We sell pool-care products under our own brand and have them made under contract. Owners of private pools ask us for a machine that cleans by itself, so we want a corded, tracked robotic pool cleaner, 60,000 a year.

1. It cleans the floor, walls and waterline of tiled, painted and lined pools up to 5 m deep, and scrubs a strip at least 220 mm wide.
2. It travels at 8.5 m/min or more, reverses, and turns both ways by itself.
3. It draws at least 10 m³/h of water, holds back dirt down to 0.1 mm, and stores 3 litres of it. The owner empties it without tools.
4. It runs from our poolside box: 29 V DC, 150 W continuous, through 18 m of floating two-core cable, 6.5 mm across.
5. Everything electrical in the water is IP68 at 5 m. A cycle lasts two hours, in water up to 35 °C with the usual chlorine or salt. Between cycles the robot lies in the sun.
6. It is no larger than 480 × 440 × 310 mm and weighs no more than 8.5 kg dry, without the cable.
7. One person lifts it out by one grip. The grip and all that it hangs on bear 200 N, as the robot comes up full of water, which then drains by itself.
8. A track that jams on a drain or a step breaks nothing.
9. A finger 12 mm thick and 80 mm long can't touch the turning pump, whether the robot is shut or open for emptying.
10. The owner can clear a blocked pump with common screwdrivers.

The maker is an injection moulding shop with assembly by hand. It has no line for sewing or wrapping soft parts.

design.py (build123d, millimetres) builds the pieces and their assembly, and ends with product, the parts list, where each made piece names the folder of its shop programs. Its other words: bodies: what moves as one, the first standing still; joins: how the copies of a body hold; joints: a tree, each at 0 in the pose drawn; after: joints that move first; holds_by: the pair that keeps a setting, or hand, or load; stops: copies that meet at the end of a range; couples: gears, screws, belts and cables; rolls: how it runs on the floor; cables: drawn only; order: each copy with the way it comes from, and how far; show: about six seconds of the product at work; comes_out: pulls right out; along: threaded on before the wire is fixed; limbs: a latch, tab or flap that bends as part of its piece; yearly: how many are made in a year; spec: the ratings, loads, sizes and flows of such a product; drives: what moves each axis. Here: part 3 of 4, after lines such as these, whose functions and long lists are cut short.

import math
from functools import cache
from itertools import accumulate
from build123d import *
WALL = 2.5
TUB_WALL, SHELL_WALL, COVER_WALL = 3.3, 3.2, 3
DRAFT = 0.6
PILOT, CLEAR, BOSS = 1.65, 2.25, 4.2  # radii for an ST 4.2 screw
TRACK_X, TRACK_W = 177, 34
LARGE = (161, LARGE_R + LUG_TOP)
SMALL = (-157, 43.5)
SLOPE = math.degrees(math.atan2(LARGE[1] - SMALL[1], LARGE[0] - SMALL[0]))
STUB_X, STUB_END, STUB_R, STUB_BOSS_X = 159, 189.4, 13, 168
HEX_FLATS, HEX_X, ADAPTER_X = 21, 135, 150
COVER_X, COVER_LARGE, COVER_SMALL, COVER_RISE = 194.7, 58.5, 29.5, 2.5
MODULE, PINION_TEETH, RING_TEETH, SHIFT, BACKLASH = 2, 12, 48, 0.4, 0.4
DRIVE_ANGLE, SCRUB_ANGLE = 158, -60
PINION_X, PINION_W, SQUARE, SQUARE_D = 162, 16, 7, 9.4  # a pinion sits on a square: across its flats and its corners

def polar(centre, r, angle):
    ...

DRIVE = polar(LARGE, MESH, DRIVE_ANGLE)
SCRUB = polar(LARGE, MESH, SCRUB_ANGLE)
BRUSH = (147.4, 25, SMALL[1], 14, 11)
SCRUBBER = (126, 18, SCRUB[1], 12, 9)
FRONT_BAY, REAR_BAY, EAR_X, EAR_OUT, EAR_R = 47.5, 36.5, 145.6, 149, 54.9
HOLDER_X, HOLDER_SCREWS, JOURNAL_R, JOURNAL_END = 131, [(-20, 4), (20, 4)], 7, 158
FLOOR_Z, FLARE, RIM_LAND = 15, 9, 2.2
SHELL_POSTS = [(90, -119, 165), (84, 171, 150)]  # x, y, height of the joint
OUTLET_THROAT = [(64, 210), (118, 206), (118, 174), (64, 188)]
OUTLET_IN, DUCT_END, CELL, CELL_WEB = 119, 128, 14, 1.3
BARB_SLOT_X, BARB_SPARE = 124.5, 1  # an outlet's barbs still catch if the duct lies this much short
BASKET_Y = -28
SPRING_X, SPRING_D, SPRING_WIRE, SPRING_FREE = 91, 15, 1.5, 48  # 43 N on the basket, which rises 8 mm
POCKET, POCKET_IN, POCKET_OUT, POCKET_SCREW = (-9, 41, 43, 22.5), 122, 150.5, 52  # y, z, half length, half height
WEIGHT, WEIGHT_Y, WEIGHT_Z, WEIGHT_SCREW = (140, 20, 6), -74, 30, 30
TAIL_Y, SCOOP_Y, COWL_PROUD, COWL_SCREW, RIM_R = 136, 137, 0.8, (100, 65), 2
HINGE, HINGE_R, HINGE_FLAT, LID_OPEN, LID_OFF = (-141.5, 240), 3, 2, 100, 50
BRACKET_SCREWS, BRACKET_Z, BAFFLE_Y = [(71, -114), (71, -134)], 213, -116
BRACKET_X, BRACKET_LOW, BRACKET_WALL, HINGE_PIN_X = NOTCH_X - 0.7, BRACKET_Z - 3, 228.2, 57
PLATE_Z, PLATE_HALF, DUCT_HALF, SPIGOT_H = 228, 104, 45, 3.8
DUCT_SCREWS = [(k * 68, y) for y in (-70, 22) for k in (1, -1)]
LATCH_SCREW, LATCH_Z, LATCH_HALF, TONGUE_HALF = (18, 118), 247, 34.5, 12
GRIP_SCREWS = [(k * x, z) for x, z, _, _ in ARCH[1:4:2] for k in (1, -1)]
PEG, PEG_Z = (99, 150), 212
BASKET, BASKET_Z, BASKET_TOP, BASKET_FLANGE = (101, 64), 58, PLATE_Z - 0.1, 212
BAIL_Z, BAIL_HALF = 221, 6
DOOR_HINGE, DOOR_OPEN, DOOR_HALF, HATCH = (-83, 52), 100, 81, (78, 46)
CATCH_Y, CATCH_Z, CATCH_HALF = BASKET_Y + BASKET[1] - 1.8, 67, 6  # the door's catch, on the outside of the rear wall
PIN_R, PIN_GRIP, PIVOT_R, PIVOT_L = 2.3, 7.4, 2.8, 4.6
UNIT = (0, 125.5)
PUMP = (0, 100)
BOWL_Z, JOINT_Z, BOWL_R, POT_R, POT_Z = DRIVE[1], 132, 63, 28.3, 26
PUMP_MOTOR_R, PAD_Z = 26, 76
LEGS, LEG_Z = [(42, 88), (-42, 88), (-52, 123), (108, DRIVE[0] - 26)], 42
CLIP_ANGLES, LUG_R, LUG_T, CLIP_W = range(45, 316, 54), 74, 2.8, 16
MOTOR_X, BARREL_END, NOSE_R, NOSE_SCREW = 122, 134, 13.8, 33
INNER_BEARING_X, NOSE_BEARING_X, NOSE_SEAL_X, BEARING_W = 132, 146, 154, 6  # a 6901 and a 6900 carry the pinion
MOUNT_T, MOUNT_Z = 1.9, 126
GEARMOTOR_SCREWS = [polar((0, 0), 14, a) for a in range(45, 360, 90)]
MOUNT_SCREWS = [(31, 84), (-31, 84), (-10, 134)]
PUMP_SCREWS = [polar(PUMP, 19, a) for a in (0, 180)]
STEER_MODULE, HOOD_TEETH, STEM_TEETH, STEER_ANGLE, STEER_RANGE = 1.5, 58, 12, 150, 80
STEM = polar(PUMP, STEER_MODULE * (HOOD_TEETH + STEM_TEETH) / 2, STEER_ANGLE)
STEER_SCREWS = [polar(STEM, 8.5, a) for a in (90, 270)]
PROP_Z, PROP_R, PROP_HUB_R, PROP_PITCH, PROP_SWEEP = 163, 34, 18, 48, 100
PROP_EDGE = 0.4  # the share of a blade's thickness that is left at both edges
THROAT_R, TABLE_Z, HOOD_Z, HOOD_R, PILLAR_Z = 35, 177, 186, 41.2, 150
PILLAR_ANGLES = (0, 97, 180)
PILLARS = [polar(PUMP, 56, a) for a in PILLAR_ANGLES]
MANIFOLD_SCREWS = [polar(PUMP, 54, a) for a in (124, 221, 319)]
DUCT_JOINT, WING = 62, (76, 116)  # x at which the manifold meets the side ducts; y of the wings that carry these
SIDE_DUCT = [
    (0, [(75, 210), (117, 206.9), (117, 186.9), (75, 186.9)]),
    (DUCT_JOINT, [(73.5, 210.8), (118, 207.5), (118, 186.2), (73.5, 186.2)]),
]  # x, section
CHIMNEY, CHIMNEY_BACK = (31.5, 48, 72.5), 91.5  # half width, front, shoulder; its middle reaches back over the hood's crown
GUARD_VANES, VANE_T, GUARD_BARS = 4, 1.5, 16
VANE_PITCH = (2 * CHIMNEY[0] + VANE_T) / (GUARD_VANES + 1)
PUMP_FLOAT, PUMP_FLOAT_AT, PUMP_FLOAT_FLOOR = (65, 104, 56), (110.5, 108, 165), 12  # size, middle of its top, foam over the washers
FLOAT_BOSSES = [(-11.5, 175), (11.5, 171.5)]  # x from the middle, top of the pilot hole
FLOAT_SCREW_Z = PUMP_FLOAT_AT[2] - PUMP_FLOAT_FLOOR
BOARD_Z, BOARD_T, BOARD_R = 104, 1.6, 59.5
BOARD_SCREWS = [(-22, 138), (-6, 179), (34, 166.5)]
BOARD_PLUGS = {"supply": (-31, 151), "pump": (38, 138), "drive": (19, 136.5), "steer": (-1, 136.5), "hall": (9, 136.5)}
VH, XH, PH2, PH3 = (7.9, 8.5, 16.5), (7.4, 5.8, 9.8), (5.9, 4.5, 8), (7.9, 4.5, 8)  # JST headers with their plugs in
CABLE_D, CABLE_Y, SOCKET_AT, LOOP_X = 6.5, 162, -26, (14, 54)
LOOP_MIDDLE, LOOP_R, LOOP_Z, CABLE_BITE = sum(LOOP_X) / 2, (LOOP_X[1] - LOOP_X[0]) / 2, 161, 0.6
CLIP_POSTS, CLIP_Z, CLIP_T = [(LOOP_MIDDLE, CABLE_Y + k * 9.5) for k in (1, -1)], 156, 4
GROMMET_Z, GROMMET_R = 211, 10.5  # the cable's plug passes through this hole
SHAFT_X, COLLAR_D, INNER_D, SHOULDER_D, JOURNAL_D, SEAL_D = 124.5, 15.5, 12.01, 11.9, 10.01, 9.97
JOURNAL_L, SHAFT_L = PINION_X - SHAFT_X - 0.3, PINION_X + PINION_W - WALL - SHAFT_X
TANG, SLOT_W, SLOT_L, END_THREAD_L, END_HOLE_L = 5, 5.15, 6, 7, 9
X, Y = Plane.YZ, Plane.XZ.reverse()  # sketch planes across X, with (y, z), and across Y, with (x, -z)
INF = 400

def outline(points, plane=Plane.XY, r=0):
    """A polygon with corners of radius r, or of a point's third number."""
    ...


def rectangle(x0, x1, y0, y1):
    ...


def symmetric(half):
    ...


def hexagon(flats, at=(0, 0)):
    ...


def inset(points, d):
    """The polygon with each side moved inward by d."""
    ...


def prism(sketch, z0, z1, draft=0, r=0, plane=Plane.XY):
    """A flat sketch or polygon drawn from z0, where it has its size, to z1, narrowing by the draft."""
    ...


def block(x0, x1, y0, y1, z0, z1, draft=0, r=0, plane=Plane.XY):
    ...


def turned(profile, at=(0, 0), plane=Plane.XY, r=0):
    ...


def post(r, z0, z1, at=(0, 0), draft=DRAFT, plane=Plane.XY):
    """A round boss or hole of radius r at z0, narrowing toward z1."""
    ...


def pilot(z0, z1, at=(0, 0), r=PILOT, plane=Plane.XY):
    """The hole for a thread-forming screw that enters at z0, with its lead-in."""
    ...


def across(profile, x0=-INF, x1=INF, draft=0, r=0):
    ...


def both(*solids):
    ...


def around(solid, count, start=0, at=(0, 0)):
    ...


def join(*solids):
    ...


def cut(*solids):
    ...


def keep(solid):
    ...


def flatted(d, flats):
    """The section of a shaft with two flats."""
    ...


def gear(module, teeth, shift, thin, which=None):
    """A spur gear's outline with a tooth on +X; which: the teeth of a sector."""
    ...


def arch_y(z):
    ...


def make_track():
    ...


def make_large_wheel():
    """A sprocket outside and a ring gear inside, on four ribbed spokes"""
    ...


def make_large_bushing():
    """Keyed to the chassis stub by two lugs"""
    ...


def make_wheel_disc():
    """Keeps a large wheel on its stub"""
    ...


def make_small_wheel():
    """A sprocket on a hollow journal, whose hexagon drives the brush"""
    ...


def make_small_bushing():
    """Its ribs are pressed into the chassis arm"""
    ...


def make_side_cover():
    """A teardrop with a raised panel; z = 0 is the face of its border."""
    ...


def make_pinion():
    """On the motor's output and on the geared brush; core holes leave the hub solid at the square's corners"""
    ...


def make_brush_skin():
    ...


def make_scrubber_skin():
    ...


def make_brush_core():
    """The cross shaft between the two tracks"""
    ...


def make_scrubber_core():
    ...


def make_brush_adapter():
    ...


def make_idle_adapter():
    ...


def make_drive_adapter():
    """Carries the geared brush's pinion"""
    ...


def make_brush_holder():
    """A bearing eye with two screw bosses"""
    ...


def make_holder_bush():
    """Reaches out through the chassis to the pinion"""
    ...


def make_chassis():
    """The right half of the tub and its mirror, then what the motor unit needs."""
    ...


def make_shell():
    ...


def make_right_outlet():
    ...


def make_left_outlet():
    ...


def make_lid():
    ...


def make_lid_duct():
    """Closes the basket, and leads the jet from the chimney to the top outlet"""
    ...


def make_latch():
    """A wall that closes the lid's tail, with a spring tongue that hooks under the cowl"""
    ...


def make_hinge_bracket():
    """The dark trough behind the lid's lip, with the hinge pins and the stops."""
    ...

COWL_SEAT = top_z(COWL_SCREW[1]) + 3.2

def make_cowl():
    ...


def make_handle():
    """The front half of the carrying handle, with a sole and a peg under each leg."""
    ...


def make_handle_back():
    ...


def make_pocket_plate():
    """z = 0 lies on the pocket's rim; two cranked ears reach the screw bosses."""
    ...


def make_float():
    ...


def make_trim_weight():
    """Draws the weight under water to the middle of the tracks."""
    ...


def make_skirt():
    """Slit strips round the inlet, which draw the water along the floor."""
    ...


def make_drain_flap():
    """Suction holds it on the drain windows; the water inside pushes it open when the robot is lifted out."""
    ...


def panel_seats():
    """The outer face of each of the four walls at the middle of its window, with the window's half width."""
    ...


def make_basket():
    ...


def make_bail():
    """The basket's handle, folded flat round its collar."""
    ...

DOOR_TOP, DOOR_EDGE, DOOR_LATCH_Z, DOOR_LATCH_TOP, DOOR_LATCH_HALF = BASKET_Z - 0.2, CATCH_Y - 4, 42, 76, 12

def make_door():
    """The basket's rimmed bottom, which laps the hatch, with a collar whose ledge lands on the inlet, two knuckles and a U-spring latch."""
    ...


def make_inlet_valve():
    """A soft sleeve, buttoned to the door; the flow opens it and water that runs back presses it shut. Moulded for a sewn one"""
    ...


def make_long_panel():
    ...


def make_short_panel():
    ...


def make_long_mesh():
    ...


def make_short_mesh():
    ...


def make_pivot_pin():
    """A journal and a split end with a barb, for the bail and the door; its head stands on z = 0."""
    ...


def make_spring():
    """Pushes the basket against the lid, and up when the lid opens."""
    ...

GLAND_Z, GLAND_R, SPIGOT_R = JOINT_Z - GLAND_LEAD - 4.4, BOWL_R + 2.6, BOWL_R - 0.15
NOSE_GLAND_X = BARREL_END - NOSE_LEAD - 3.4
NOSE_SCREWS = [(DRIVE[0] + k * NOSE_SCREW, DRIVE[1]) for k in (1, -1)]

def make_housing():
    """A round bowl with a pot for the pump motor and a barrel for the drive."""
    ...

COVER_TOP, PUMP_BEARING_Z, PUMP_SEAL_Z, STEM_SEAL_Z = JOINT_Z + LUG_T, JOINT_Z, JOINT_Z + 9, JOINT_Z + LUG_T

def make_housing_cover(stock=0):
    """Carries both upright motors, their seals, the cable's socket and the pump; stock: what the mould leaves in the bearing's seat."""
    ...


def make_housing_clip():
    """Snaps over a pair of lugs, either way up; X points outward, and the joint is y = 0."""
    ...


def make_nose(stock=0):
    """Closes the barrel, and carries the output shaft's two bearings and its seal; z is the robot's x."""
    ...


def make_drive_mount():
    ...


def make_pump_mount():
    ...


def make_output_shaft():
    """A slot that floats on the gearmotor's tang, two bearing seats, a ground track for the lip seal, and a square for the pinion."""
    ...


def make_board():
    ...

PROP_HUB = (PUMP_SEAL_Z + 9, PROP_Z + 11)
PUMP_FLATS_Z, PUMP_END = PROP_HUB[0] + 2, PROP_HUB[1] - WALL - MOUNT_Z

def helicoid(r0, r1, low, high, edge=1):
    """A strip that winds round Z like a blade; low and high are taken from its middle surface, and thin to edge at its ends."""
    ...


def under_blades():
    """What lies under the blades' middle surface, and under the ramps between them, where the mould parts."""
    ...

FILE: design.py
def make_propeller():
    """Three cambered blades with thin edges, on a hollow hub that keeps the water from running back down the middle."""
    (z0, z1), r = PROP_HUB, PROP_HUB_R
    corners = [(*polar((0, 0), PROP_R * 1.25, k * (PROP_SWEEP / 2 - 2)), 10) for k in (-1, 1)]
    plan = prism([(0, 0), corners[0], (PROP_R * 1.5, 0), corners[1]], z0 - 5, z1 + 5) & post(PROP_R, z0 - 5, z1 + 5, draft=0)
    with BuildPart() as propeller:
        add(post(r - 0.5, z0, z1, draft=1))
        join(*[post(r, z1, z0, draft=1) & sector for sector in under_blades()])
        join(*around(helicoid(r - 2, PROP_R + 1, (-1.3, -0.9), (1.3, 0.9), PROP_EDGE) & plan, 3))
        cut(
            turned([(6.3, z0 - 1), (r - 2.8, z0 - 1), (r - 3.2, z1 - WALL, 1), (6.7, z1 - WALL, 1)]),
            post(4.1, z0 - 1, PUMP_FLATS_Z, draft=0),
            prism(flatted(6.36, 5.36), PUMP_FLATS_Z, z1 - WALL, 0.52),
            post(1.7, z1 - WALL - 1, z1 + 1, draft=1),
        )
    return propeller.part


def pump_wells():
    return [
        turned(
            [
                (0, PILLAR_Z - 0.5), (CLEAR, PILLAR_Z - 0.5), (CLEAR, PILLAR_Z + WALL), (4.4, PILLAR_Z + WALL), (4.7, TABLE_Z + 1),
                (0, TABLE_Z + 1),
            ],
            at,
        )
        for at in PILLARS
    ]


def between_ducts(gap=0):
    """The room between the mouths of the side ducts, which lean apart, so that the manifold lifts out."""
    return prism(symmetric([(DUCT_JOINT - gap + 0.012 * (z - TABLE_Z), -z) for z in (TABLE_Z, 260)]), -INF, INF, plane=Y)


def wing():
    """A plate and a wall from the table to a side duct's floor, on two ribs."""
    (y0, y1), low, roof = WING, TABLE_Z - WALL, HOOD_Z - 1
    plate = block(42, DUCT_JOINT + 2.8, y0, y1, roof, low, DRAFT)
    side = prism([(x, -z) for x, z in ((28, 190), (28, 167), (68, 167), (77, 178), (77.2, 190))], -INF, INF, plane=Y)
    ribs = [side & block(0, 80, y - 1.2, y + 1.2, roof, 160, DRAFT) for y in (y0 + 1.2, y1 - 1.2)]
    return [s.cut(between_ducts(), post(THROAT_R + 1.5, 150, 200, PUMP, 0)) for s in (plate, *ribs)]


def make_pump_duct():
    """The propeller's throat, under a table on which the hood turns; two wings carry the side ducts and their floats."""
    low = TABLE_Z - WALL
    with BuildPart() as duct:
        throat = [
            (THROAT_R + 1.7, PROP_Z - 11), (THROAT_R + 0.3, PROP_Z - 8), (THROAT_R, PROP_Z), (THROAT_R + 0.3, TABLE_Z + 4),
            (37.9, TABLE_Z + 4), (38.4, TABLE_Z + 3.4), (38.45, TABLE_Z), (49.5, TABLE_Z), (49.5, low), (38.2, low),
            (37.9, PROP_Z - 11),
        ]
        add(turned(throat, PUMP))
        join(*[post(7.2, TABLE_Z, PILLAR_Z, at) for at in PILLARS], post(14.5, TABLE_Z, low, STEM, 0))
        join(*[post(7, TABLE_Z, low, polar(PUMP, 51, a), 0) for a in PILLAR_ANGLES])
        join(
            *[post(7, TABLE_Z, low, at, 0) for at in MANIFOLD_SCREWS],
            *[post(BOSS, low + 1, TABLE_Z - 12, at) for at in MANIFOLD_SCREWS],
        )
        join(post(2, TABLE_Z - 1, TABLE_Z + 5, polar(PUMP, 43.8, STEER_ANGLE + 180)))  # the hood's end stop
        join(*both(side_duct(duct_sections()[1:], 2.3).cut(between_ducts()), *wing()))
        x, y, z = PUMP_FLOAT_AT  # a rib and two bosses for each float
        join(
            *both(
                block(x - 11.5, x + 11.5, y - 1.1, y + 1.1, 182, z, DRAFT),
                *[post(BOSS + 0.2, 182, FLOAT_SCREW_Z, (x + u, y)) for u, _ in FLOAT_BOSSES],
            )
        )
        cut(*both(side_duct(duct_sections()[1:], past=0.2), *[pilot(FLOAT_SCREW_Z, top, (x + u, y)) for u, top in FLOAT_BOSSES]))
        cut(
            *barb_slots(),
            *pump_wells(),
            post(4.6, low - 1, TABLE_Z + 1, STEM, 0),
            *[pilot(TABLE_Z, TABLE_Z - 12.5, at) for at in MANIFOLD_SCREWS],
        )
    return duct.part


def cupola(r, z0, at=(0, 0)):
    """A half ball about the hood's centre, on a skirt that widens down to z0."""
    arc = Edge.make_three_point_arc((r, 0, HOOD_Z), (r * math.sqrt(0.5), 0, HOOD_Z + r * math.sqrt(0.5)), (0, 0, HOOD_Z + r))
    rest = Wire.make_polygon([(0, 0, HOOD_Z + r), (0, 0, z0), (r + 0.012 * (HOOD_Z - z0), 0, z0), (r, 0, HOOD_Z)], close=False)
    return Pos(*at) * Rot(0, 0, 90) * Solid.revolve(Face(Wire([arc, *rest.edges()])), 360, Axis.Z)


def chimney_plan(grow=0):
    """All the channels in front of the side ducts, and all but the outer two between these."""
    w, front, shoulder = CHIMNEY
    return inset(symmetric([(w, front), (w, shoulder), (w - VANE_PITCH, shoulder), (w - VANE_PITCH, CHIMNEY_BACK)]), -grow)


def hood_window():
    """As large as the chimney, from the hood's skirt to its crown."""
    return Pos(0, -PUMP[1]) * prism(chimney_plan(0.4), PLATE_Z, HOOD_Z + 1.5, DRAFT, 3)


def make_diverter():
    """A hood with one window, turned by its toothed sector to the chimney or to either side."""
    z0 = TABLE_Z + 0.1
    with BuildPart() as hood:
        add(cupola(HOOD_R, z0))
        extrude(Pos(0, 0, z0) * Rot(0, 0, STEER_ANGLE) * gear(STEER_MODULE, HOOD_TEETH, 0, 0.2, range(-15, 16)), 5, dir=(0, 0, 1))
        cut(cupola(HOOD_R - 2.6, z0 - 1))
        cut(hood_window())
        join(post(2, HOOD_Z + HOOD_R - 1, HOOD_Z + HOOD_R + 6))
    return hood.part


STEM_Z = STEM_SEAL_Z + 7


def make_stem():
    """Brings the steering motor's turn up to the hood's teeth."""
    z1 = TABLE_Z + 0.2
    with BuildPart() as stem:
        revolve(outline([(0, STEM_Z), (3.6, STEM_Z), (4.1, STEM_Z + 0.6), (4.48, z1), (0, z1)], Plane.XZ), Axis.Z)
        extrude(Pos(0, 0, z1) * gear(STEER_MODULE, STEM_TEETH, 0, 0.2), 5.8, dir=(0, 0, 1))
        cut(turned([(0, STEM_Z + 12.5), (1.8, STEM_Z + 12.5), (2.1, z1 + 2), (4.9, z1 + 2.5), (5, z1 + 6), (0, z1 + 6)]))
        cut(prism(flatted(4.24, 3.24), STEM_Z, STEM_Z + 10, 0.52))
    return stem.part


def duct_sections():
    """From the dome to the socket that takes a side outlet's spigot."""
    return [*SIDE_DUCT, (OUTLET_IN - 2, inset(OUTLET_THROAT, -2.2)), (DUCT_END, inset(OUTLET_THROAT, -2.45))]


def side_duct(rows, grow=0, past=0):
    """A stretch of the passage to a side outlet, or its outside; past lengthens it at both ends."""
    sections = []
    for x, section in rows:
        a, b, c, d = inset(section, -grow)
        lean = 0.6 * bool(grow)
        points = [(d[0] - lean, d[1], 0.6), (c[0] + lean, c[1], 0.6), (*b, 4 + grow), (*a, 4 + grow)]
        sections.append(outline(points, X.offset(x + past * ((x == rows[-1][0]) - (x == rows[0][0])))).outer_wire())
    return Solid.make_loft(sections, ruled=True)


def chimney(grow=0):
    if grow:
        return prism(chimney_plan(grow + 0.4), HOOD_Z - 1.5, PLATE_Z - 0.3, DRAFT, 2 + grow)
    _, front, shoulder = CHIMNEY
    half = (VANE_PITCH - VANE_T) / 2  # the channels are 11 mm wide, against fingers
    places = [VANE_PITCH * (k - GUARD_VANES / 2) for k in range(GUARD_VANES + 1)]
    backs = [shoulder, *[CHIMNEY_BACK] * (GUARD_VANES - 1), shoulder]
    return Compound([block(x - half, x + half, front, back, PLATE_Z + 3, HOOD_Z + 1, DRAFT, 2) for x, back in zip(places, backs)])


def manifold_room():
    gears = [post(46, TABLE_Z - 1, HOOD_Z - 1.5, PUMP), post(11.3, TABLE_Z - 1, HOOD_Z - 2.5, STEM)]
    return [cupola(HOOD_R + 0.8, TABLE_Z, PUMP), *gears, post(2.2, HOOD_Z + HOOD_R - 1, HOOD_Z + HOOD_R + 6.4, PUMP)]


def manifold_holes():
    return [
        turned(
            [
                (0, TABLE_Z - 0.5), (CLEAR, TABLE_Z - 0.5), (CLEAR, TABLE_Z + WALL), (4.3, TABLE_Z + WALL), (4.4, HOOD_Z + 2),
                (0, HOOD_Z + 2),
            ],
            at,
        )
        for at in MANIFOLD_SCREWS
    ]


def barb_slots():
    return both(*[block(OUTLET_IN - 0.5, BARB_SLOT_X, -193, -203, y0, y1, plane=Y) for y0, y1 in ((64, 55), (118, 127))])


def make_manifold():
    """A dome over the hood, with a guarded chimney to the lid and a port to each side; it lifts out under the cowl."""
    roof = HOOD_Z + 1
    with BuildPart() as manifold:
        add(cupola(HOOD_R + 0.8 + WALL, HOOD_Z - 1, PUMP))
        join(
            turned([(0, TABLE_Z), (48.4, TABLE_Z), (48.55, roof - 2), (48.5, roof), (0, roof)], PUMP),
            turned([(0, TABLE_Z), (13.6, TABLE_Z), (13.75, roof - 2), (13.7, roof - 0.5), (0, roof - 0.5)], STEM),
        )
        join(
            *[
                turned([(0, TABLE_Z), (6.5, TABLE_Z), (6.6, roof - 2), (6.55, roof - 0.3), (0, roof - 0.3)], at)
                for at in MANIFOLD_SCREWS
            ]
        )
        ports = [port & between_ducts(0.3) for port in both(side_duct(SIDE_DUCT, 2.3, 0.5))]
        join(*ports, chimney(WALL), post(4.6, HOOD_Z + HOOD_R, HOOD_Z + HOOD_R + 8.8, PUMP))
        cut(*manifold_room())
        cut(*both(side_duct(SIDE_DUCT, past=0.5)), chimney())
        cut(*manifold_holes())
    return manifold.part

def make_pump_float():
    """Hangs under a side duct; the pair leaves 7 N of weight in the water, so that the tracks can climb a wall."""
    w, length, high = PUMP_FLOAT
    well = [(0, 1), (BOSS + 0.25, 1), (BOSS + 0.4, -PUMP_FLOAT_FLOOR), (6.6, -PUMP_FLOAT_FLOOR), (7.4, -high - 1), (0, -high - 1)]
    with BuildPart() as foam:
        extrude(outline(rectangle(-w / 2, w / 2, -length / 2, length / 2), r=8), high, dir=(0, 0, -1), taper=1)
        fillet(foam.faces().sort_by(Axis.Z)[0].edges(), 4)
        cut(*[turned(well, (u, 0)) for u, _ in FLOAT_BOSSES])
    return foam.part


def clip_pockets():
    top = CLIP_Z + CLIP_T
    room = post(LOOP_R - CABLE_D / 2 - 3, CABLE_Y - 5, CABLE_Y + 5, (LOOP_MIDDLE, -LOOP_Z), 0, Y)
    spans = [sorted((LOOP_MIDDLE + 2 * k, LOOP_MIDDLE + LOOP_R * k)) for k in (1, -1)]
    return [room & block(x0, x1, CABLE_Y - 1.9, CABLE_Y + 1.9, top + 0.5, 140, DRAFT) for x0, x1 in spans]


def make_cable_clip():
    """A grooved shoe in the cable's loop. Its two screws clamp the sheath between its tooth and the cover's ribs."""
    x, y, top, r = LOOP_MIDDLE, CABLE_Y, CLIP_Z + CLIP_T, LOOP_R - CABLE_D / 2
    flank_ = [(r, 1.3), (r + 1.5, 3), (r + 1.5, 5), (0, 5)]
    groove = [*[(u, y - v) for u, v in flank_[::-1]], *[(u, y + v) for u, v in flank_]]
    with BuildPart() as clip:
        add(turned(groove, (x, -LOOP_Z), Y))
        keep(block(x - LOOP_R, x + LOOP_R, y - 4.4, y + 4.4, top, 140, DRAFT))
        join(block(x - 6, x + 6, y - 14.5, y + 14.5, top, CLIP_Z, 1, 4))
        join(block(x - 1, x + 1, y - 3.5, y + 3.5, LOOP_Z - r + 1, LOOP_Z - r - CABLE_BITE, 5))
        cut(*clip_pockets(), *[post(CLEAR + 0.05, top, CLIP_Z, at) for at in CLIP_POSTS])
    return clip.part


# ---- Bought parts, modelled simply
def turned_part(profile):
    with BuildPart() as part:
        revolve(outline(profile, Plane.XZ), Axis.Z)
    return part.part


def pan_screw(d, length, head, high, point):
    with BuildPart() as screw:
        tip = [(0, -length), (0.1 * d, -length), (d / 2, 0.8 * d - length)] if point else [
            (0, -length), (0.39 * d, -length), (d / 2, 0.12 * d - length),
        ]
        revolve(
            outline([*tip, (d / 2, 0), (head / 2, 0), (head / 2, 0.55 * high), (0.32 * head, high), (0, high)], Plane.XZ),
            Axis.Z,
        )
        cut(
            *around(
                across(
                    [(-0.27 * head, high), (0.27 * head, high), (0.08 * head, 0.3 * high), (-0.08 * head, 0.3 * high)],
                    -0.11 * d,
                    0.11 * d,
                ),
                4,
            )[:2]
        )
    return screw.part


def bearing_rings(bore, outside, width):
    split = bore / 2 + 0.16 * (outside - bore)
    return turned_part(rectangle(bore / 2, split, 0, width)), turned_part(rectangle(split + 0.2, outside / 2, 0, width))


def lip_seal(bore, outside, width):
    """A twin-lip shaft seal; its lips are drawn a little into the shaft."""
    r, R = bore / 2, outside / 2
    return turned_part(
        [
            (R, 0), (R, width), (R - 1.2, width), (R - 1.2, 2), (r + 1.3, 2), (r + 1.2, width - 1), (r - 0.15, width - 1.8),
            (r + 0.4, 2), (r - 0.15, 0.8), (r + 0.5, 0),
        ]
    )


def o_ring(bore, cord):
    with BuildPart() as ring_:
        Torus((bore + cord) / 2, cord / 2)
    return ring_.part


def motor_case(profile, holes, thread, terminals):
    """A motor that lies under its mounting face, z = 0, with its tapped holes and its terminal block."""
    with BuildPart() as case:
        revolve(outline(profile, Plane.XZ), Axis.Z)
        cut(*[post(thread / 2, 0, -7, at, 0) for at in holes])
        join(terminals)
    return case.part


def motor_shaft(profile, flats):
    with BuildPart() as shaft:
        revolve(outline(profile, Plane.XZ), Axis.Z)
        cut(*flats)
    return shaft.part


def make_gearmotor():
    profile = [
        (4.05, 1.9), (11, 1.9), (11, 0), (18, 0), (18, -35), (17.5, -35), (17.5, -37), (18.8, -37), (18.8, -91), (17, -92),
        (6, -92), (6, -95), (0, -95), (0, -12.1), (4.05, -12.1),
    ]
    return motor_case(profile, GEARMOTOR_SCREWS, 3, block(-5, 5, 10, 15, -91, -96))


def make_gearmotor_shaft():
    """Ends in a tang, which hands on torque and no side load."""
    root, end = SHAFT_X - MOTOR_X - 0.3, SHAFT_X - MOTOR_X + SLOT_L - 0.2
    flat = prism([(TANG / 2, -root), (5, -root), (5, -end), (TANG / 2 - 0.6, -end), (TANG / 2, 0.6 - end)], -5, 5, plane=Y)
    return motor_shaft([(0, -12), (4, -12), (4, end - 0.5), (3.5, end), (0, end)], both(flat))


def make_pump_motor():
    r = PUMP_MOTOR_R
    profile = [
        (4.05, 1.9), (11, 1.9), (11, 0), (r - 1, 0), (r, -1), (r, -93), (r - 2, -95), (10, -95), (10, -98), (0, -98), (0, -60.1),
        (4.05, -60.1),
    ]
    return motor_case(profile, [(x - PUMP[0], y - PUMP[1]) for x, y in PUMP_SCREWS], 4, block(24, 31, -1, 9, -8, -16))


def make_heat_pad():
    """Formed in place: a dose of paste in the pot rises round the pump motor, cures, and leads its heat to the water."""
    r, end = PUMP_MOTOR_R + 0.02, MOUNT_Z - 95.02
    pot = [(POT_R - (BOWL_Z + 4 - z) * math.tan(math.radians(DRAFT)), z) for z in (POT_Z, PAD_Z)]
    return turned_part([(0, POT_Z), *pot, (r, PAD_Z), (r, end + 2), (r - 2, end), (10.02, end), (10.02, end - 3), (0, end - 3)])


def make_pump_shaft():
    """The motor's stainless shaft, stepped to 6 mm with two flats and tapped M3."""
    step, end = PUMP_FLATS_Z - 0.3 - MOUNT_Z, PUMP_END
    profile = [
        (0, -60), (4, -60), (4, step - 1), (3.6, step), (3, step), (3, end - 0.4), (2.6, end), (1.5, end), (1.5, end - 8),
        (0, end - 8),
    ]
    return motor_shaft(profile, both(block(2.5, 4, -4, 4, step, end + 1)))


def make_steering_motor():
    profile = [
        (2.05, 1.9), (3.5, 1.9), (3.5, 0), (12.5, 0), (12.5, -19), (12.2, -19), (12.2, -38), (11, -38), (11, -43), (0, -43),
        (0, -8.1), (2.05, -8.1),
    ]
    return motor_case(profile, [(x - STEM[0], y - STEM[1]) for x, y in STEER_SCREWS], 3, block(10, 15, -5, 5, -9, -13))


def make_steering_shaft():
    end = STEM_Z + 10 - MOUNT_Z
    return motor_shaft([(0, -8), (2, -8), (2, end - 0.3), (1.7, end), (0, end)], both(block(1.5, 3, -3, 3, end - 10.5, end + 1)))


def connector(length, width, high):
    """A keyed header on the board, with the lead's plug in it."""
    with BuildPart() as mated:
        Box(length, width, 0.7 * high, align=(Align.CENTER, Align.CENTER, Align.MIN))
        Box(length - 0.6, width - 1, high, align=(Align.CENTER, Align.CENTER, Align.MIN))
    return mated.part


def make_socket():
    """A two-pole IP68 panel socket, M16 with two flats, its flange on z = 0."""
    with BuildPart() as socket:
        revolve(
            outline(
                [(0, -12), (4, -12), (4, -9), (8, -9), (8, 0), (10.5, 0), (10.5, 3), (8, 3), (8, 13), (5.5, 13), (5.5, 4), (0, 4)],
                Plane.XZ,
            ),
            Axis.Z,
        )
        cut(*both(block(7.4, 9, -8, 8, -0.0, JOINT_Z - COVER_TOP)), *both(block(7.4, 9, -8, 8, -2, -10)))
    return socket.part


def make_socket_nut():
    with BuildPart() as nut:
        extrude(outline(hexagon(19)), 4, dir=(0, 0, -1))
        Hole(8)
    return nut.part


def make_plug():
    """The cable's keyed plug, with the nut that holds it on the socket."""
    return turned_part([(0, 4), (5.4, 4), (5.4, 13), (8, 13), (8, 4), (10, 4), (10, 18), (7.5, 20), (7, 30), (4.5, 36), (0, 36)])


def make_grommet():
    bore, r = CABLE_D / 2, GROMMET_R
    return turned_part(
        [
            (bore, 4), (7, 4), (r + 2, 1.5), (r + 2, 0), (r, 0), (r, -WALL), (r + 1.5, -WALL), (r - 0.5, -WALL - 2.5),
            (bore, -WALL - 2.5),
        ]
    )


# ---- Places
def on_axle(side, at, x=TRACK_X, turn=0):
    """On an axle at (y, z): Z points outward, and X along the wheelbase, turned by turn."""
    return Location(Plane((side * x, *at), x_dir=(0, *polar((0, 0), 1, SLOPE + turn)), z_dir=(side, 0, 0)))


def level(side, at, x):
    """The same with Y upright."""
    return Location(Plane((side * x, *at), x_dir=(0, side, 0), z_dir=(side, 0, 0)))


def meshed(angle):
    """The turn at which a pinion's teeth lie in the ring gear's gaps."""
    return angle - SLOPE + (SLOPE - angle) * RING_TEETH / PINION_TEETH


def from_below(x, y, z):
    return Location((x, y, z), (180, 0, 0))


SIDES = (-1, 1)
DRIVE_TURN, SCRUB_TURN = meshed(DRIVE_ANGLE), meshed(SCRUB_ANGLE)
STEM_TURN = STEER_ANGLE + 180 + 180 / STEM_TEETH
ON_STEM = Location((*STEM, 0), (0, 0, STEM_TURN))
BAIL_PINS = [Location(Plane((0, BASKET_Y + k * (BASKET[1] + 4.75), BAIL_Z), x_dir=(1, 0, 0), z_dir=(0, k, 0))) for k in SIDES]
FLOAT_SCREWS = [(k * (PUMP_FLOAT_AT[0] + u), PUMP_FLOAT_AT[1]) for k in SIDES for u, _ in FLOAT_BOSSES]
SEATS = [Location(seat.offset(-WALL)) * Rot(0, 180, 0) for seat, _ in panel_seats()]

if __name__ == "__main__":
    track, large_wheel, large_bushing, wheel_disc = make_track(), make_large_wheel(), make_large_bushing(), make_wheel_disc()
    small_wheel, small_bushing, side_cover, pinion = make_small_wheel(), make_small_bushing(), make_side_cover(), make_pinion()
    adapter, holder, holder_bush = make_brush_adapter(), make_brush_holder(), make_holder_bush()
    pocket_plate, foam, spring = make_pocket_plate(), make_float(), make_spring()
    pump_float, washer = make_pump_float(), turned_part(rectangle(2.15, 6, -1, 0))
    clip, pivot_pin = make_housing_clip(), make_pivot_pin()
    long_panel, short_panel, long_mesh, short_mesh = make_long_panel(), make_short_panel(), make_long_mesh(), make_short_mesh()
    st16, st13, st9 = pan_screw(4.2, 16, 8, 3.5, True), pan_screw(4.2, 13, 8, 3.5, True), pan_screw(2.9, 9.5, 5.5, 2.4, True)
    m3x6, m3x8, m4x8 = pan_screw(3, 6, 5.6, 2.4, False), pan_screw(3, 8, 5.6, 2.4, False), pan_screw(4, 8, 8, 3.1, False)
    drive_inner, drive_outer = bearing_rings(10, 22, BEARING_W)
    shaft_inner, shaft_outer = bearing_rings(12, 24, BEARING_W)
    power_plug, on_board = connector(*VH), lambda name: Pos(*BOARD_PLUGS[name], BOARD_Z + BOARD_T)
    pump_inner, pump_outer = bearing_rings(8, 22, 7)
    on_drive = lambda x: on_axle(1, DRIVE, x, DRIVE_TURN)
    assembly = Compound(
        children=[
            make_shell(),  # Shell-1
            make_left_outlet(),  # Left outlet-1
            make_right_outlet(),  # Right outlet-1
            make_hinge_bracket(),  # Hinge bracket-1
            make_lid(),  # Lid-1
            make_lid_duct(),  # Lid duct-1
            make_latch(),  # Latch-1
            make_cowl(),  # Cowl-1
            make_handle(),  # Handle-1
            make_handle_back(),  # Handle back-1
            *[on_axle(k, LARGE) * track for k in SIDES],  # Track
            *[on_axle(k, LARGE) * large_wheel for k in SIDES],  # Large wheel
            *[on_axle(k, LARGE) * large_bushing for k in SIDES],  # Large bushing
            *[on_axle(k, LARGE) * wheel_disc for k in SIDES],  # Wheel disc
            *[on_axle(k, SMALL, turn=180) * small_wheel for k in SIDES],  # Small wheel
            *[on_axle(k, SMALL) * small_bushing for k in SIDES],  # Small bushing
            *[on_axle(k, LARGE, COVER_X) * side_cover for k in SIDES],  # Side cover
            level(-1, SMALL, 0) * Rot(180, 0, 0) * make_brush_skin(),  # Brush skin-1
            on_axle(1, SMALL, 0) * make_brush_core(),  # Brush core-1
            *[on_axle(k, SMALL, BRUSH[0]) * adapter for k in SIDES],  # Brush adapter
            level(1, SCRUB, 0) * Rot(0, 0, 15) * make_scrubber_skin(),  # Scrubber skin-1
            on_axle(1, SCRUB, 0, SCRUB_TURN) * make_scrubber_core(),  # Scrubber core-1
            on_axle(-1, SCRUB, SCRUBBER[0], SCRUB_TURN) * make_idle_adapter(),  # Idle adapter-1
            on_axle(1, SCRUB, SCRUBBER[0], SCRUB_TURN) * make_drive_adapter(),  # Drive adapter-1
            *[level(k, SCRUB, HOLDER_X) * holder for k in SIDES],  # Brush holder
            *[level(k, SCRUB, HOLDER_X) * holder_bush for k in SIDES],  # Holder bush
            on_drive(PINION_X) * pinion,  # Pinion-1
            on_axle(1, SCRUB, PINION_X, SCRUB_TURN) * pinion,  # Pinion-2
            *[level(k, POCKET[:2], POCKET_OUT) * pocket_plate for k in SIDES],  # Pocket plate
            *[level(k, POCKET[:2], POCKET_OUT - 1.5) * foam for k in SIDES],  # Float
            Pos(0, WEIGHT_Y, WEIGHT_Z) * make_trim_weight(),  # Trim weight-1
            make_skirt(),  # Skirt-1
            make_drain_flap(),  # Drain flap-1
            *[Pos(k * SPRING_X, BASKET_Y, FLOOR_Z + TUB_WALL) * spring for k in SIDES],  # Spring
            make_basket(),  # Basket-1
            make_bail(),  # Bail-1
            make_door(),  # Door-1
            make_inlet_valve(),  # Inlet valve-1
            *[seat * long_panel for seat in SEATS[:2]],  # Long panel
            *[seat * long_mesh for seat in SEATS[:2]],  # Long filter mesh
            *[seat * short_panel for seat in SEATS[2:]],  # Short panel
            *[seat * short_mesh for seat in SEATS[2:]],  # Short filter mesh
            *[place * pivot_pin for place in (*BAIL_PINS, *[level(k, DOOR_HINGE, DOOR_HALF - WALL + PIN_GRIP) for k in SIDES])],  # Pivot pin
            make_housing(),  # Housing-1
            make_housing_cover(),  # Housing cover-1
            Pos(*UNIT, GLAND_Z + 2.2) * o_ring(125, 3.5),  # Cover O-ring-1
            *[Pos(*polar(UNIT, LUG_R, a), JOINT_Z) * Rot(0, 0, a) * Rot(90, 0, 0) * clip for a in CLIP_ANGLES],  # Housing clip
            level(1, DRIVE, 0) * make_nose(),  # Nose-1
            level(1, DRIVE, NOSE_GLAND_X + 1.7) * o_ring(45.5, 2.5),  # Nose O-ring-1
            level(1, DRIVE, MOTOR_X) * make_drive_mount(),  # Drive mount-1
            level(1, DRIVE, MOTOR_X) * make_gearmotor(),  # Drive gearmotor-1
            on_drive(MOTOR_X) * make_gearmotor_shaft(),  # Drive gearmotor shaft-1
            on_drive(SHAFT_X) * make_output_shaft(),  # Output shaft-1
            on_drive(INNER_BEARING_X) * shaft_inner,  # Shaft bearing inner-1
            on_drive(INNER_BEARING_X) * shaft_outer,  # Shaft bearing outer-1
            on_drive(NOSE_BEARING_X) * drive_inner,  # Drive bearing inner-1
            on_drive(NOSE_BEARING_X) * drive_outer,  # Drive bearing outer-1
            on_drive(NOSE_SEAL_X) * lip_seal(10, 22, 7),  # Drive seal-1
            Pos(0, 0, MOUNT_Z) * make_pump_mount(),  # Pump mount-1
            Pos(*PUMP, MOUNT_Z) * make_pump_motor(),  # Pump motor-1
            Pos(*PUMP, MOUNT_Z) * make_pump_shaft(),  # Pump motor shaft-1
            Pos(*PUMP) * make_heat_pad(),  # Heat pad-1
            Pos(*PUMP, PUMP_BEARING_Z) * pump_inner,  # Pump bearing inner-1
            Pos(*PUMP, PUMP_BEARING_Z) * pump_outer,  # Pump bearing outer-1
            Pos(*PUMP, PUMP_SEAL_Z) * lip_seal(8, 22, 7),  # Pump seal-1
            Pos(*PUMP) * make_propeller(),  # Propeller-1
            Pos(*STEM, MOUNT_Z) * make_steering_motor(),  # Steering gearmotor-1
            Pos(0, 0, MOUNT_Z) * ON_STEM * make_steering_shaft(),  # Steering gearmotor shaft-1
            Pos(*STEM, STEM_SEAL_Z) * lip_seal(4, 12, 6),  # Steering seal-1
            ON_STEM * make_stem(),  # Stem-1
            make_pump_duct(),  # Pump duct-1
            Pos(*PUMP) * make_diverter(),  # Diverter-1
            make_manifold(),  # Manifold-1
            *[Pos(k * PUMP_FLOAT_AT[0], *PUMP_FLOAT_AT[1:]) * pump_float for k in SIDES],  # Pump float
            *[Pos(*at, FLOAT_SCREW_Z) * washer for at in FLOAT_SCREWS],  # Float washer
            Pos(0, 0, BOARD_Z) * make_board(),  # Board-1
            *[on_board(name) * power_plug for name in ("supply", "pump")],  # Power connector
            on_board("drive") * connector(*XH),  # Drive connector-1
            on_board("steer") * connector(*PH2),  # Steering connector-1
            on_board("hall") * connector(*PH3),  # Encoder connector-1
            Pos(SOCKET_AT, CABLE_Y, COVER_TOP) * make_socket(),  # Socket-1
            Pos(SOCKET_AT, CABLE_Y, JOINT_Z) * make_socket_nut(),  # Socket nut-1
            Pos(SOCKET_AT, CABLE_Y, COVER_TOP) * make_plug(),  # Cable plug-1
            make_cable_clip(),  # Cable clip-1
            Pos(LOOP_X[1], CABLE_Y, GROMMET_Z) * make_grommet(),  # Grommet-1
            make_chassis(),  # Chassis-1
            *[level(k, LARGE, STUB_BOSS_X + WALL) * st16 for k in SIDES],  # Disc screw
            *[level(k, SMALL, HEX_X + WALL) * st16 for k in SIDES],  # Wheel screw
            level(1, SCRUB, PINION_X + PINION_W) * st9,  # Gear screw-1
            *[level(k, (SCRUB[0] + u, SCRUB[1] + v), EAR_OUT) * st13 for k in SIDES for u, v in HOLDER_SCREWS],  # Holder screw
            *[level(k, (POCKET[0] + j * POCKET_SCREW, POCKET[1]), POCKET_OUT + 9.2) * st13 for k in SIDES for j in SIDES],  # Plate screw
            *[Pos(k * WEIGHT_SCREW, WEIGHT_Y, WEIGHT_Z + WEIGHT[2]) * st16 for k in SIDES],  # Weight screw
            *[from_below(*at, LEG_Z - WALL) * st16 for at in LEGS],  # Unit screw
            *[Pos(k * x, y, z + WALL) * st16 for x, y, z in SHELL_POSTS for k in SIDES],  # Shell screw
            *[from_below(k * x, y, BRACKET_LOW) * st13 for x, y in BRACKET_SCREWS for k in SIDES],  # Bracket screw
            *[Pos(k * COWL_SCREW[0], COWL_SCREW[1], COWL_SEAT) * st16 for k in SIDES],  # Cowl screw
            *[from_below(k * PEG[0], PEG[1], PEG_Z - WALL) * st16 for k in SIDES],  # Handle screw
            *[Location((x, arch_y(z) - 2, z), (-90, 0, 0)) * st9 for x, z in GRIP_SCREWS],  # Grip screw
            *[from_below(*at, PLATE_Z) * st13 for at in DUCT_SCREWS],  # Duct screw
            *[from_below(k * LATCH_SCREW[0], LATCH_SCREW[1], LATCH_Z) * st13 for k in SIDES],  # Latch screw
            *[level(1, at, BARREL_END + 3) * st16 for at in NOSE_SCREWS],  # Nose screw
            *[Pos(*at, PILLAR_Z + WALL) * st16 for at in PILLARS],  # Pump screw
            *[Pos(*at, TABLE_Z + WALL) * st13 for at in MANIFOLD_SCREWS],  # Manifold screw
            *[from_below(*at, FLOAT_SCREW_Z - 1) * st13 for at in FLOAT_SCREWS],  # Float screw
            *[from_below(*at, MOUNT_Z) * st9 for at in MOUNT_SCREWS],  # Mount screw
            *[Pos(*at, BOARD_Z + BOARD_T) * st9 for at in BOARD_SCREWS],  # Board screw
            *[Pos(*at, CLIP_Z + CLIP_T) * st16 for at in CLIP_POSTS],  # Clip screw
            *[level(1, DRIVE, MOTOR_X + MOUNT_T) * Pos(*at) * m3x6 for at in GEARMOTOR_SCREWS],  # Gearmotor screw
            *[Pos(*at, MOUNT_Z + MOUNT_T) * m3x6 for at in STEER_SCREWS],  # Steering screw
            *[Pos(*at, MOUNT_Z + MOUNT_T) * m4x8 for at in PUMP_SCREWS],  # Pump motor screw
            Pos(*PUMP, PROP_HUB[1]) * m3x8,  # Propeller screw-1
            on_drive(PINION_X + PINION_W) * m3x8,  # Pinion screw-1
        ]
    )


# ---- The product
BLUE, GREY, DARK, BLACK, WHITE = "#3f7fdc plastic", "#c8c9cb plastic", "#20252f plastic", "black plastic", "white plastic"
SLATE, ACETAL, STAINLESS = "#3a4048 plastic", "acetal (POM)", "stainless steel 316"


def made(material, finish, *names, **more):
    return {name: {"folder": name.lower().replace(" ", "_"), "material": material, "finish": finish, **more} for name in names}


def bought(what, finish, *names, **more):
    return {name: {"bought": what, "finish": finish, **more} for name in names}


def tapped(d, pitch, a, b, male=False):
    return {"male": male, "d": d, "pitch": pitch, "from": list(a), "to": list(b)}


def face_threads(d, pitch, holes, centre=(0, 0)):
    return [tapped(d, pitch, (x - centre[0], y - centre[1], 0), (x - centre[0], y - centre[1], -7)) for x, y in holes]


def copies(name, *numbers):
    return [f"{name}-{n}" for n in (numbers if len(numbers) > 1 else range(1, numbers[0] + 1))]


def put(names, way, travel=40, **more):
    return {"put": [names] if isinstance(names, str) else names, **({"from": way, "travel": travel} if way else {}), **more}


def group(name, first, *steps):
    return {"group": name, "steps": [{"put": [first] if isinstance(first, str) else first}, *steps]}


def hinge(name, on, at, axis, **more):
    return {"name": name, "type": "hinge", "on": on, "moves": name, "at": list(at), "axis": axis, **more}


def wire(d, finish, *points):
    return {"d": d, "finish": finish, "through": [["frame", list(at), list(way)] for at, way in points]}


def pair(d, *points):
    """A red and a black lead side by side; at the first point they lie beside each other in X."""
    side, sides = Vector(d / 2 + 0.2, 0, 0), []
    for (_, a), (_, b) in zip(points[:1] + points, points):
        axis = Vector(a).cross(Vector(b))
        side = side.rotate(Axis((0, 0, 0), axis), Vector(a).get_angle(Vector(b))) if axis.length else side
        sides.append(side)
    return [
        wire(d, finish, *[(Vector(at) + side * k, way) for (at, way), side in zip(points, sides)])
        for k, finish in ((-1, "red plastic"), (1, "black plastic"))
    ]


def from_plug(name, size):
    return (*BOARD_PLUGS[name], BOARD_Z + BOARD_T + size[2]), UP


UP, DOWN, LEFT, RIGHT, FORE, AFT = [0, 0, 1], [0, 0, -1], [-1, 0, 0], [1, 0, 0], [0, -1, 0], [0, 1, 0]
OUTWARD = {1: LEFT, 2: RIGHT}
# The motors come from their makers with the shaft lengths and flats that are drawn.
DRIVE_MOTOR = "DC motor with planetary gear 36 mm, brushed 24 V 20 W, 27:1, 100 rpm, 1.5 N m"
PUMP_MOTOR = "brushed DC motor 52 x 95 mm, 24 V 75 W, 2800 rpm, 8 mm stainless shaft"
STEER_MOTOR = "DC motor with spur gear 25 mm and Hall encoder, brushed 24 V 2 W, 103:1, 50 rpm, 0.15 N m, stainless shaft"
BASKET_LIFT = 240
CONNECTORS = [*copies("Power connector", 2), "Drive connector-1", "Steering connector-1", "Encoder connector-1"]

product = {
    "name": "Tracked robotic pool cleaner",
    "yearly": 60000,
    "pieces": {
        **made("ASA", DARK, "Chassis", "Pocket plate"),
        **made("ASA", GREY, "Shell"),
        **made("ASA", BLUE, "Lid", "Lid duct", "Cowl", "Handle", "Handle back", "Left outlet", "Right outlet", "Side cover"),
        **made("ABS", BLACK, "Pump duct", "Manifold"),
        **made("TPU", "#8f9499 plastic", "Track"),
        **made("TPE", "#5a5a5d plastic", "Brush skin", "Scrubber skin"),
        **made("TPE", BLACK, "Skirt", "Inlet valve"),
        **made("rubber EPDM", "black rubber", "Drain flap"),
        **made("PVC", "grey plastic", "Brush core", "Scrubber core"),
        **made("PBT-GF30", SLATE, "Large wheel", "Small wheel", "Brush adapter", "Idle adapter", "Drive adapter", "Brush holder"),
        **made("PP-GF30", BLACK, "Housing", "Housing cover", "Nose", "Propeller", "Diverter"),
        **made(
            ACETAL, WHITE, "Large bushing", "Small bushing", "Holder bush", "Pinion", "Housing clip", "Stem", "Pivot pin",
            "Cable clip",
        ),
        **made(ACETAL, DARK, "Wheel disc", "Hinge bracket"),
        **made(ACETAL, BLUE, "Latch"),
        **made("PP", WHITE, "Basket", "Bail", "Door"),
        **made("PP", BLACK, "Long panel", "Short panel"),
        **made("fabric", "white fabric", "Long filter mesh", "Short filter mesh"),  # woven polyester, 70 micron
        **made("foam", "white foam", "Float", "Pump float"),
        **made(STAINLESS, "stainless steel", "Trim weight"),
        **made(
            STAINLESS, "stainless steel", "Output shaft", threads=[tapped(3, 0.5, (0, 0, SHAFT_L), (0, 0, SHAFT_L - END_THREAD_L))],
        ),
        **made(STAINLESS, "stainless steel", "Spring"),
        **made("galvanised steel DX51D", "zinc steel", "Drive mount", "Pump mount"),
        **made("FR4", "green", "Board"),
        **bought(
            DRIVE_MOTOR, "steel", "Drive gearmotor", material="steel", grams=400, threads=face_threads(3, 0.5, GEARMOTOR_SCREWS),
        ),
        **bought(DRIVE_MOTOR, "steel", "Drive gearmotor shaft", material="steel", grams=10),
        **bought(
            PUMP_MOTOR, "zinc steel", "Pump motor", material="steel", grams=850, threads=face_threads(4, 0.7, PUMP_SCREWS, PUMP),
        ),
        **bought(
            PUMP_MOTOR, "stainless steel", "Pump motor shaft", material=STAINLESS, grams=40,
            threads=[tapped(3, 0.5, (0, 0, PUMP_END), (0, 0, PUMP_END - 8))],
        ),
        **bought(
            STEER_MOTOR, "steel", "Steering gearmotor", material="steel", grams=80,
            threads=face_threads(3, 0.5, STEER_SCREWS, STEM),
        ),
        **bought(STEER_MOTOR, "stainless steel", "Steering gearmotor shaft", material=STAINLESS, grams=3),
        **bought("form-in-place thermal gap pad, two-part, 26 ml, 2 W/mK", "grey rubber", "Heat pad", material="silicone", grams=55),
        **bought("BEARING 6900", "steel", "Drive bearing inner", "Drive bearing outer"),
        **bought("BEARING 6901", "steel", "Shaft bearing inner", "Shaft bearing outer"),
        **bought("JST VH connector, header and plug, 2 poles, 10 A", WHITE, "Power connector", grams=1.5),
        **bought("JST XH connector, header and plug, 2 poles, 3 A", WHITE, "Drive connector", grams=0.5),
        **bought("JST PH connector, header and plug, 2 poles, 2 A", WHITE, "Steering connector", grams=0.3),
        **bought("JST PH connector, header and plug, 3 poles, 2 A", WHITE, "Encoder connector", grams=0.4),
        **bought("BEARING 608", "steel", "Pump bearing inner", "Pump bearing outer"),
        **bought("twin-lip shaft seal 10 x 22 x 7, FKM", "black rubber", "Drive seal", material="rubber FKM", grams=3),
        **bought("twin-lip shaft seal 8 x 22 x 7, FKM", "black rubber", "Pump seal", material="rubber FKM", grams=3),
        **bought("twin-lip shaft seal 4 x 12 x 6, FKM", "black rubber", "Steering seal", material="rubber FKM", grams=1),
        **bought("ORING 125x3.5", "black rubber", "Cover O-ring", material="rubber EPDM"),
        **bought("ORING 45.5x2.5", "black rubber", "Nose O-ring", material="rubber EPDM"),
        **bought(
            "panel socket IP68 with gasket, 2 poles, 10 A, M16",
            BLACK,
            "Socket",
            material="PA6",
            grams=8,
            threads=[tapped(16, 1, (0, 0, JOINT_Z - COVER_TOP), (0, 0, -9), True), tapped(16, 1, (0, 0, 3), (0, 0, 13), True)],
        ),
        **bought("lock nut M16x1", BLACK, "Socket nut", material="PA6", grams=1, threads=[tapped(16, 1, (0, 0, 0), (0, 0, -4))]),
        **bought(
            "cable plug IP68 with union nut, 2 poles, 10 A", BLACK, "Cable plug", material="PA6", grams=14,
            threads=[tapped(16, 1, (0, 0, 4), (0, 0, 13))],
        ),
        **bought("split cable grommet 6.5 x 21, EPDM", "black rubber", "Grommet", material="rubber EPDM", grams=3),
        **bought(
            "TAPPING 4.2x16", "stainless steel", "Disc screw", "Wheel screw", "Weight screw", "Unit screw", "Shell screw",
            "Cowl screw", "Handle screw", "Nose screw", "Pump screw", "Clip screw", material=STAINLESS,
        ),
        **bought(
            "TAPPING 4.2x13", "stainless steel", "Holder screw", "Plate screw", "Bracket screw", "Duct screw", "Latch screw",
            "Manifold screw", "Float screw", material=STAINLESS,
        ),
        **bought("wide washer 4.3 x 12 x 1, ISO 7093", "stainless steel", "Float washer", material=STAINLESS, grams=0.8),
        **bought(
            "TAPPING 2.9x9.5", "stainless steel", "Gear screw", "Grip screw", "Mount screw", "Board screw", material=STAINLESS,
        ),
        **bought("ISO7045 M3x6", "stainless steel", "Gearmotor screw", "Steering screw", material=STAINLESS),
        **bought("ISO7045 M3x8", "stainless steel", "Propeller screw", "Pinion screw", material=STAINLESS),
        **bought("ISO7045 M4x8", "stainless steel", "Pump motor screw", material=STAINLESS),
    },
    "bodies": {
        "frame": [],
        "drive": [
            "Drive gearmotor shaft-1", "Output shaft-1", "Shaft bearing inner-1", "Drive bearing inner-1", "Pinion-1",
            "Pinion screw-1",
        ],
        "drive wheel": ["Large wheel-2"],
        "brush": [
            "Brush skin-1", "Brush core-1", *copies("Brush adapter", 2), *copies("Small wheel", 2), *copies("Wheel screw", 2),
        ],
        "idler wheel": ["Large wheel-1"],
        "scrubber": ["Scrubber skin-1", "Scrubber core-1", "Idle adapter-1", "Drive adapter-1", "Pinion-2", "Gear screw-1"],
        "pump": ["Pump motor shaft-1", "Pump bearing inner-1", "Propeller-1", "Propeller screw-1"],
        "diverter": ["Diverter-1"],
        "stem": ["Steering gearmotor shaft-1", "Stem-1"],
        "lid": ["Lid-1", "Lid duct-1", "Latch-1", *copies("Duct screw", 4), *copies("Latch screw", 2)],
        "basket": [
            "Basket-1",
            *[
                c
                for name in ("Long panel", "Short panel", "Long filter mesh", "Short filter mesh", "Pivot pin")
                for c in copies(name, 2)
            ],
        ],
        "bail": ["Bail-1"],
        "door": ["Door-1", "Inlet valve-1", *copies("Pivot pin", 3, 4)],
    },
    "joins": [
        *[
            [f"{a}-{n}", "Chassis-1", how]
            for a, how in (("Side cover", "snap"), ("Small bushing", "press"), ("Spring", "press"))
            for n in (1, 2)
        ],
        *[[f"Holder bush-{n}", f"Brush holder-{n}", "press"] for n in (1, 2)],
        *[[f"{size} filter mesh-{n}", f"{size} panel-{n}", "overmould"] for size in ("Long", "Short") for n in (1, 2)],
        *[[f"{size} panel-{n}", "Basket-1", "snap"] for size in ("Long", "Short") for n in (1, 2)],
        *[[pin, host, "snap"] for pin, host in zip(copies("Pivot pin", 4), ("Basket-1", "Basket-1", "Door-1", "Door-1"))],
        *[[clip_, "Housing-1", "snap"] for clip_ in copies("Housing clip", 6)],
        ["Left outlet-1", "Pump duct-1", "snap"],
        ["Right outlet-1", "Pump duct-1", "snap"],
        ["Skirt-1", "Chassis-1", "snap"],
        ["Drain flap-1", "Chassis-1", "snap"],
        ["Grommet-1", "Cowl-1", "snap"],
        ["Inlet valve-1", "Door-1", "snap"],
        ["Brush skin-1", "Brush core-1", "press"],
        ["Scrubber skin-1", "Scrubber core-1", "press"],
        ["Drive bearing inner-1", "Output shaft-1", "press"],
        ["Drive bearing outer-1", "Nose-1", "press"],
        ["Shaft bearing inner-1", "Output shaft-1", "press"],
        ["Shaft bearing outer-1", "Nose-1", "press"],
        ["Drive seal-1", "Nose-1", "press"],
        ["Pump bearing inner-1", "Pump motor shaft-1", "press"],
        ["Pump bearing outer-1", "Housing cover-1", "press"],
        ["Pump seal-1", "Housing cover-1", "press"],
        ["Steering seal-1", "Housing cover-1", "press"],
        *[[name, "Board-1", "solder"] for name in CONNECTORS],
    ],

    "joints": [
        hinge("drive", "frame", (PINION_X, *DRIVE), RIGHT),
        hinge("drive wheel", "frame", (TRACK_X, *LARGE), RIGHT),
        hinge("brush", "frame", (0, *SMALL), RIGHT),
        hinge("idler wheel", "frame", (-TRACK_X, *LARGE), RIGHT),
        hinge("scrubber", "frame", (0, *SCRUB), RIGHT),
        hinge("pump", "frame", (*PUMP, PROP_Z), UP),
        hinge("diverter", "frame", (*PUMP, HOOD_Z), UP, range=[-STEER_RANGE, STEER_RANGE]),
        hinge("stem", "frame", (*STEM, TABLE_Z), UP),
        hinge("lid", "frame", (0, *HINGE), RIGHT, range=[0, LID_OPEN], after={"latch": 6}, holds_by=["Latch-1", "Cowl-1"]),
        {
            "name": "basket", "type": "slide", "on": "frame", "moves": "basket", "at": [0, BASKET_Y, BASKET_Z], "axis": UP,
            "range": [0, BASKET_LIFT], "comes_out": True, "after": {"latch": 6, "lid": LID_OPEN}, "holds_by": "hand",
        },
        hinge("bail", "basket", (0, BASKET_Y, BAIL_Z), FORE, range=[0, 90], after={"latch": 6, "lid": LID_OPEN}, holds_by="hand"),
        hinge(
            "door", "basket", (0, *DOOR_HINGE), LEFT, range=[0, DOOR_OPEN],
            after={"latch": 6, "lid": LID_OPEN, "basket": BASKET_LIFT, "door latch": 8}, holds_by=["Door-1", "Basket-1"],
        ),
    ],
    "limbs": [
        {
            "name": "latch", "of": "Latch-1",
            "box": [[-TONGUE_HALF - 0.7, TAIL_Y - 3, 215], [TONGUE_HALF + 0.7, TAIL_Y + 5, LATCH_Z - 1]],
            "at": [0, TAIL_Y - 1, LATCH_Z - 1], "axis": LEFT, "range": [0, 6],
        },
        {
            "name": "door latch", "of": "Door-1",
            "box": [[-DOOR_LATCH_HALF - 1, CATCH_Y - 1, DOOR_LATCH_Z + 4], [DOOR_LATCH_HALF + 1, CATCH_Y + 6, DOOR_LATCH_TOP + 1]],
            "at": [0, CATCH_Y + 1.4, DOOR_LATCH_Z + 4], "axis": LEFT, "range": [0, 8],
        },
    ],
    "stops": [
        {"joint": "lid", "at": 0, "between": ["Lid-1", "Shell-1"]},
        {"joint": "lid", "at": LID_OPEN, "between": ["Lid-1", "Hinge bracket-1"]},
        # The shut lid holds the basket down on its springs, 0.3 mm over the seats that bear the pump's pull
        {"joint": "basket", "at": 0, "between": ["Basket-1", "Spring-1"]},
        {"joint": "bail", "at": 0, "between": ["Bail-1", "Basket-1"]},
        {"joint": "bail", "at": 90, "between": ["Bail-1", "Basket-1"]},
        {"joint": "door", "at": 0, "between": ["Door-1", "Basket-1"]},
        {"joint": "door", "at": DOOR_OPEN, "between": ["Door-1", "Basket-1"]},
    ],
    "couples": [
        {"follows": "drive wheel", "drive": "drive", "ratio": PINION_TEETH / RING_TEETH, "between": ["Large wheel-2", "Pinion-1"]},
        {
            "follows": "scrubber", "drive": "drive wheel", "ratio": RING_TEETH / PINION_TEETH,
            "between": ["Pinion-2", "Large wheel-2"],
        },
        {"follows": "brush", "drive": "drive wheel", "between": ["Small wheel-2", "Large wheel-2"], "belt": "Track-2"},
        {"follows": "idler wheel", "drive": "brush", "between": ["Large wheel-1", "Small wheel-1"], "belt": "Track-1"},
        {"follows": "stem", "drive": "diverter", "ratio": -HOOD_TEETH / STEM_TEETH, "between": ["Stem-1", "Diverter-1"]},
    ],
    # It stands on the tracks' large ends and on the front brush; the tracks' small ends ride 7 mm up, and grip steps and walls.
    "rolls": {"along": FORE, "wheels": [["brush", "Brush skin-1"]], "driven_by": "brush"},
    # 100 rpm at the pinion is 25 rpm at the large wheels, and 9.8 m a minute at the tracks.
    # The propeller moves 15 m3/h against 0.07 bar, and about 12 through basket, hood and grille; it takes about 0.25 N m.
    # The steering gearmotor turns the hood through 12:58.
    "drives": [
        {"joint": "drive", "by": ["Drive gearmotor-1", "Drive gearmotor shaft-1"], "rated": 1.5, "peak": 3.5, "speed": 600},
        {"joint": "pump", "by": ["Pump motor-1", "Pump motor shaft-1"], "rated": 0.25, "peak": 0.36, "speed": 16800},
        {"joint": "diverter", "by": ["Steering gearmotor-1", "Steering gearmotor shaft-1"], "rated": 0.6, "peak": 1.2, "speed": 60},
    ],
    # Rails: 29 V, 6 A from the poolside box, whose OFF button cuts all drives, by the floating cable, plug and socket to J1
    # and the 6.3 A fuse F1; C1 and C10 bear 3 A of ripple each, and D2 clips the cable's spikes.
    # 3.3 V, 15 mA from U1 for the controller U2, the inertial sensor U3 and the steering encoder.
    # Pump motor, 4 A: Q1 with shunt R1, on J2. Drive gearmotor, 1.2 A, limited to 2.75 A: bridge U4 with shunt R2, on J3.
    # Steering gearmotor, 0.15 A, limited to 0.6 A: bridge U5 with shunt R3, on J4.
    # Its Hall encoder, on J5 by a three-core lead, counts the hood's angle from the end stop.
    # The controller pulses all three to 24 V, and reads stalls and dry running from the shunts.
    "cables": [
        # The floating cable is 18 m long; its first half metre is drawn
        wire(
            CABLE_D,
            "#2f6fd0 plastic",
            ((SOCKET_AT, CABLE_Y, COVER_TOP + 36), UP),
            ((SOCKET_AT + 20, CABLE_Y, COVER_TOP + 57), RIGHT),
            ((LOOP_X[0], CABLE_Y, COVER_TOP + 37), DOWN),
            ((LOOP_X[0], CABLE_Y, LOOP_Z), DOWN),
            ((LOOP_MIDDLE, CABLE_Y, LOOP_Z - LOOP_R), RIGHT),
            ((LOOP_X[1], CABLE_Y, LOOP_Z), UP),
            ((LOOP_X[1], CABLE_Y, GROMMET_Z + 4), UP),
            ((LOOP_X[1], CABLE_Y + 21, GROMMET_Z + 25), AFT),
            ((LOOP_X[1] + 12, 250, 170), (0.1, 0.35, -1)),
            ((LOOP_X[1] + 70, 380, CABLE_D / 2), (0.5, 1, 0)),
        ),
        # Each lead to the cover has a service loop, so that it is plugged in with the cover 80 mm up
        *pair(
            2, from_plug("supply", VH), ((-24, 146.5, 129), (1, -0.3, 0)), ((18, 149, 126), RIGHT), ((27, 158, 122), AFT),
            ((18, 167, 117), LEFT), ((-18, 163, 114.5), LEFT), ((SOCKET_AT, CABLE_Y, COVER_TOP - 12), UP),
        ),
        *pair(
            2, from_plug("pump", VH), ((39, 130, 129), FORE), ((45, 100, 122.5), FORE), ((43, 92, 115), DOWN),
            ((44, 100, 107.5), AFT), ((44, 112, 109), AFT), ((36, 120, 112), LEFT),
            ((PUMP[0] + 28, PUMP[1] + 9, MOUNT_Z - 12), FORE),
        ),
        *pair(
            1.5, from_plug("drive", XH), ((22.5, 132.5, 121), (0.6, -0.8, 0)), ((26, DRIVE[0], 114), DOWN),
            ((MOTOR_X - 94, DRIVE[0], DRIVE[1] + 15), DOWN),
        ),
        *pair(
            1.1, from_plug("steer", PH2), ((-1, 141, 118), AFT), ((4, 150, 117), RIGHT), ((24, 151, 118), RIGHT),
            ((28.5, 146, 119), FORE), ((24, 141.5, 121), LEFT), ((-25, 138.5, 120), LEFT),
            ((STEM[0] + 13, STEM[1] + 5, MOUNT_Z - 11), FORE),
        ),
        wire(
            1.8, "grey plastic", from_plug("hall", PH3), ((3, 131, 120.5), (-1, -0.4, 0)), ((-17, 127, 112), (-1, -0.4, -0.6)),
            ((-30, 113, 99), (-0.5, -1, -0.3)), ((-38, 96, 105), UP), ((-35, 105, 114), AFT),
            ((STEM[0] + 13, STEM[1] - 5, MOUNT_Z - 11), AFT),
        ),
    ],
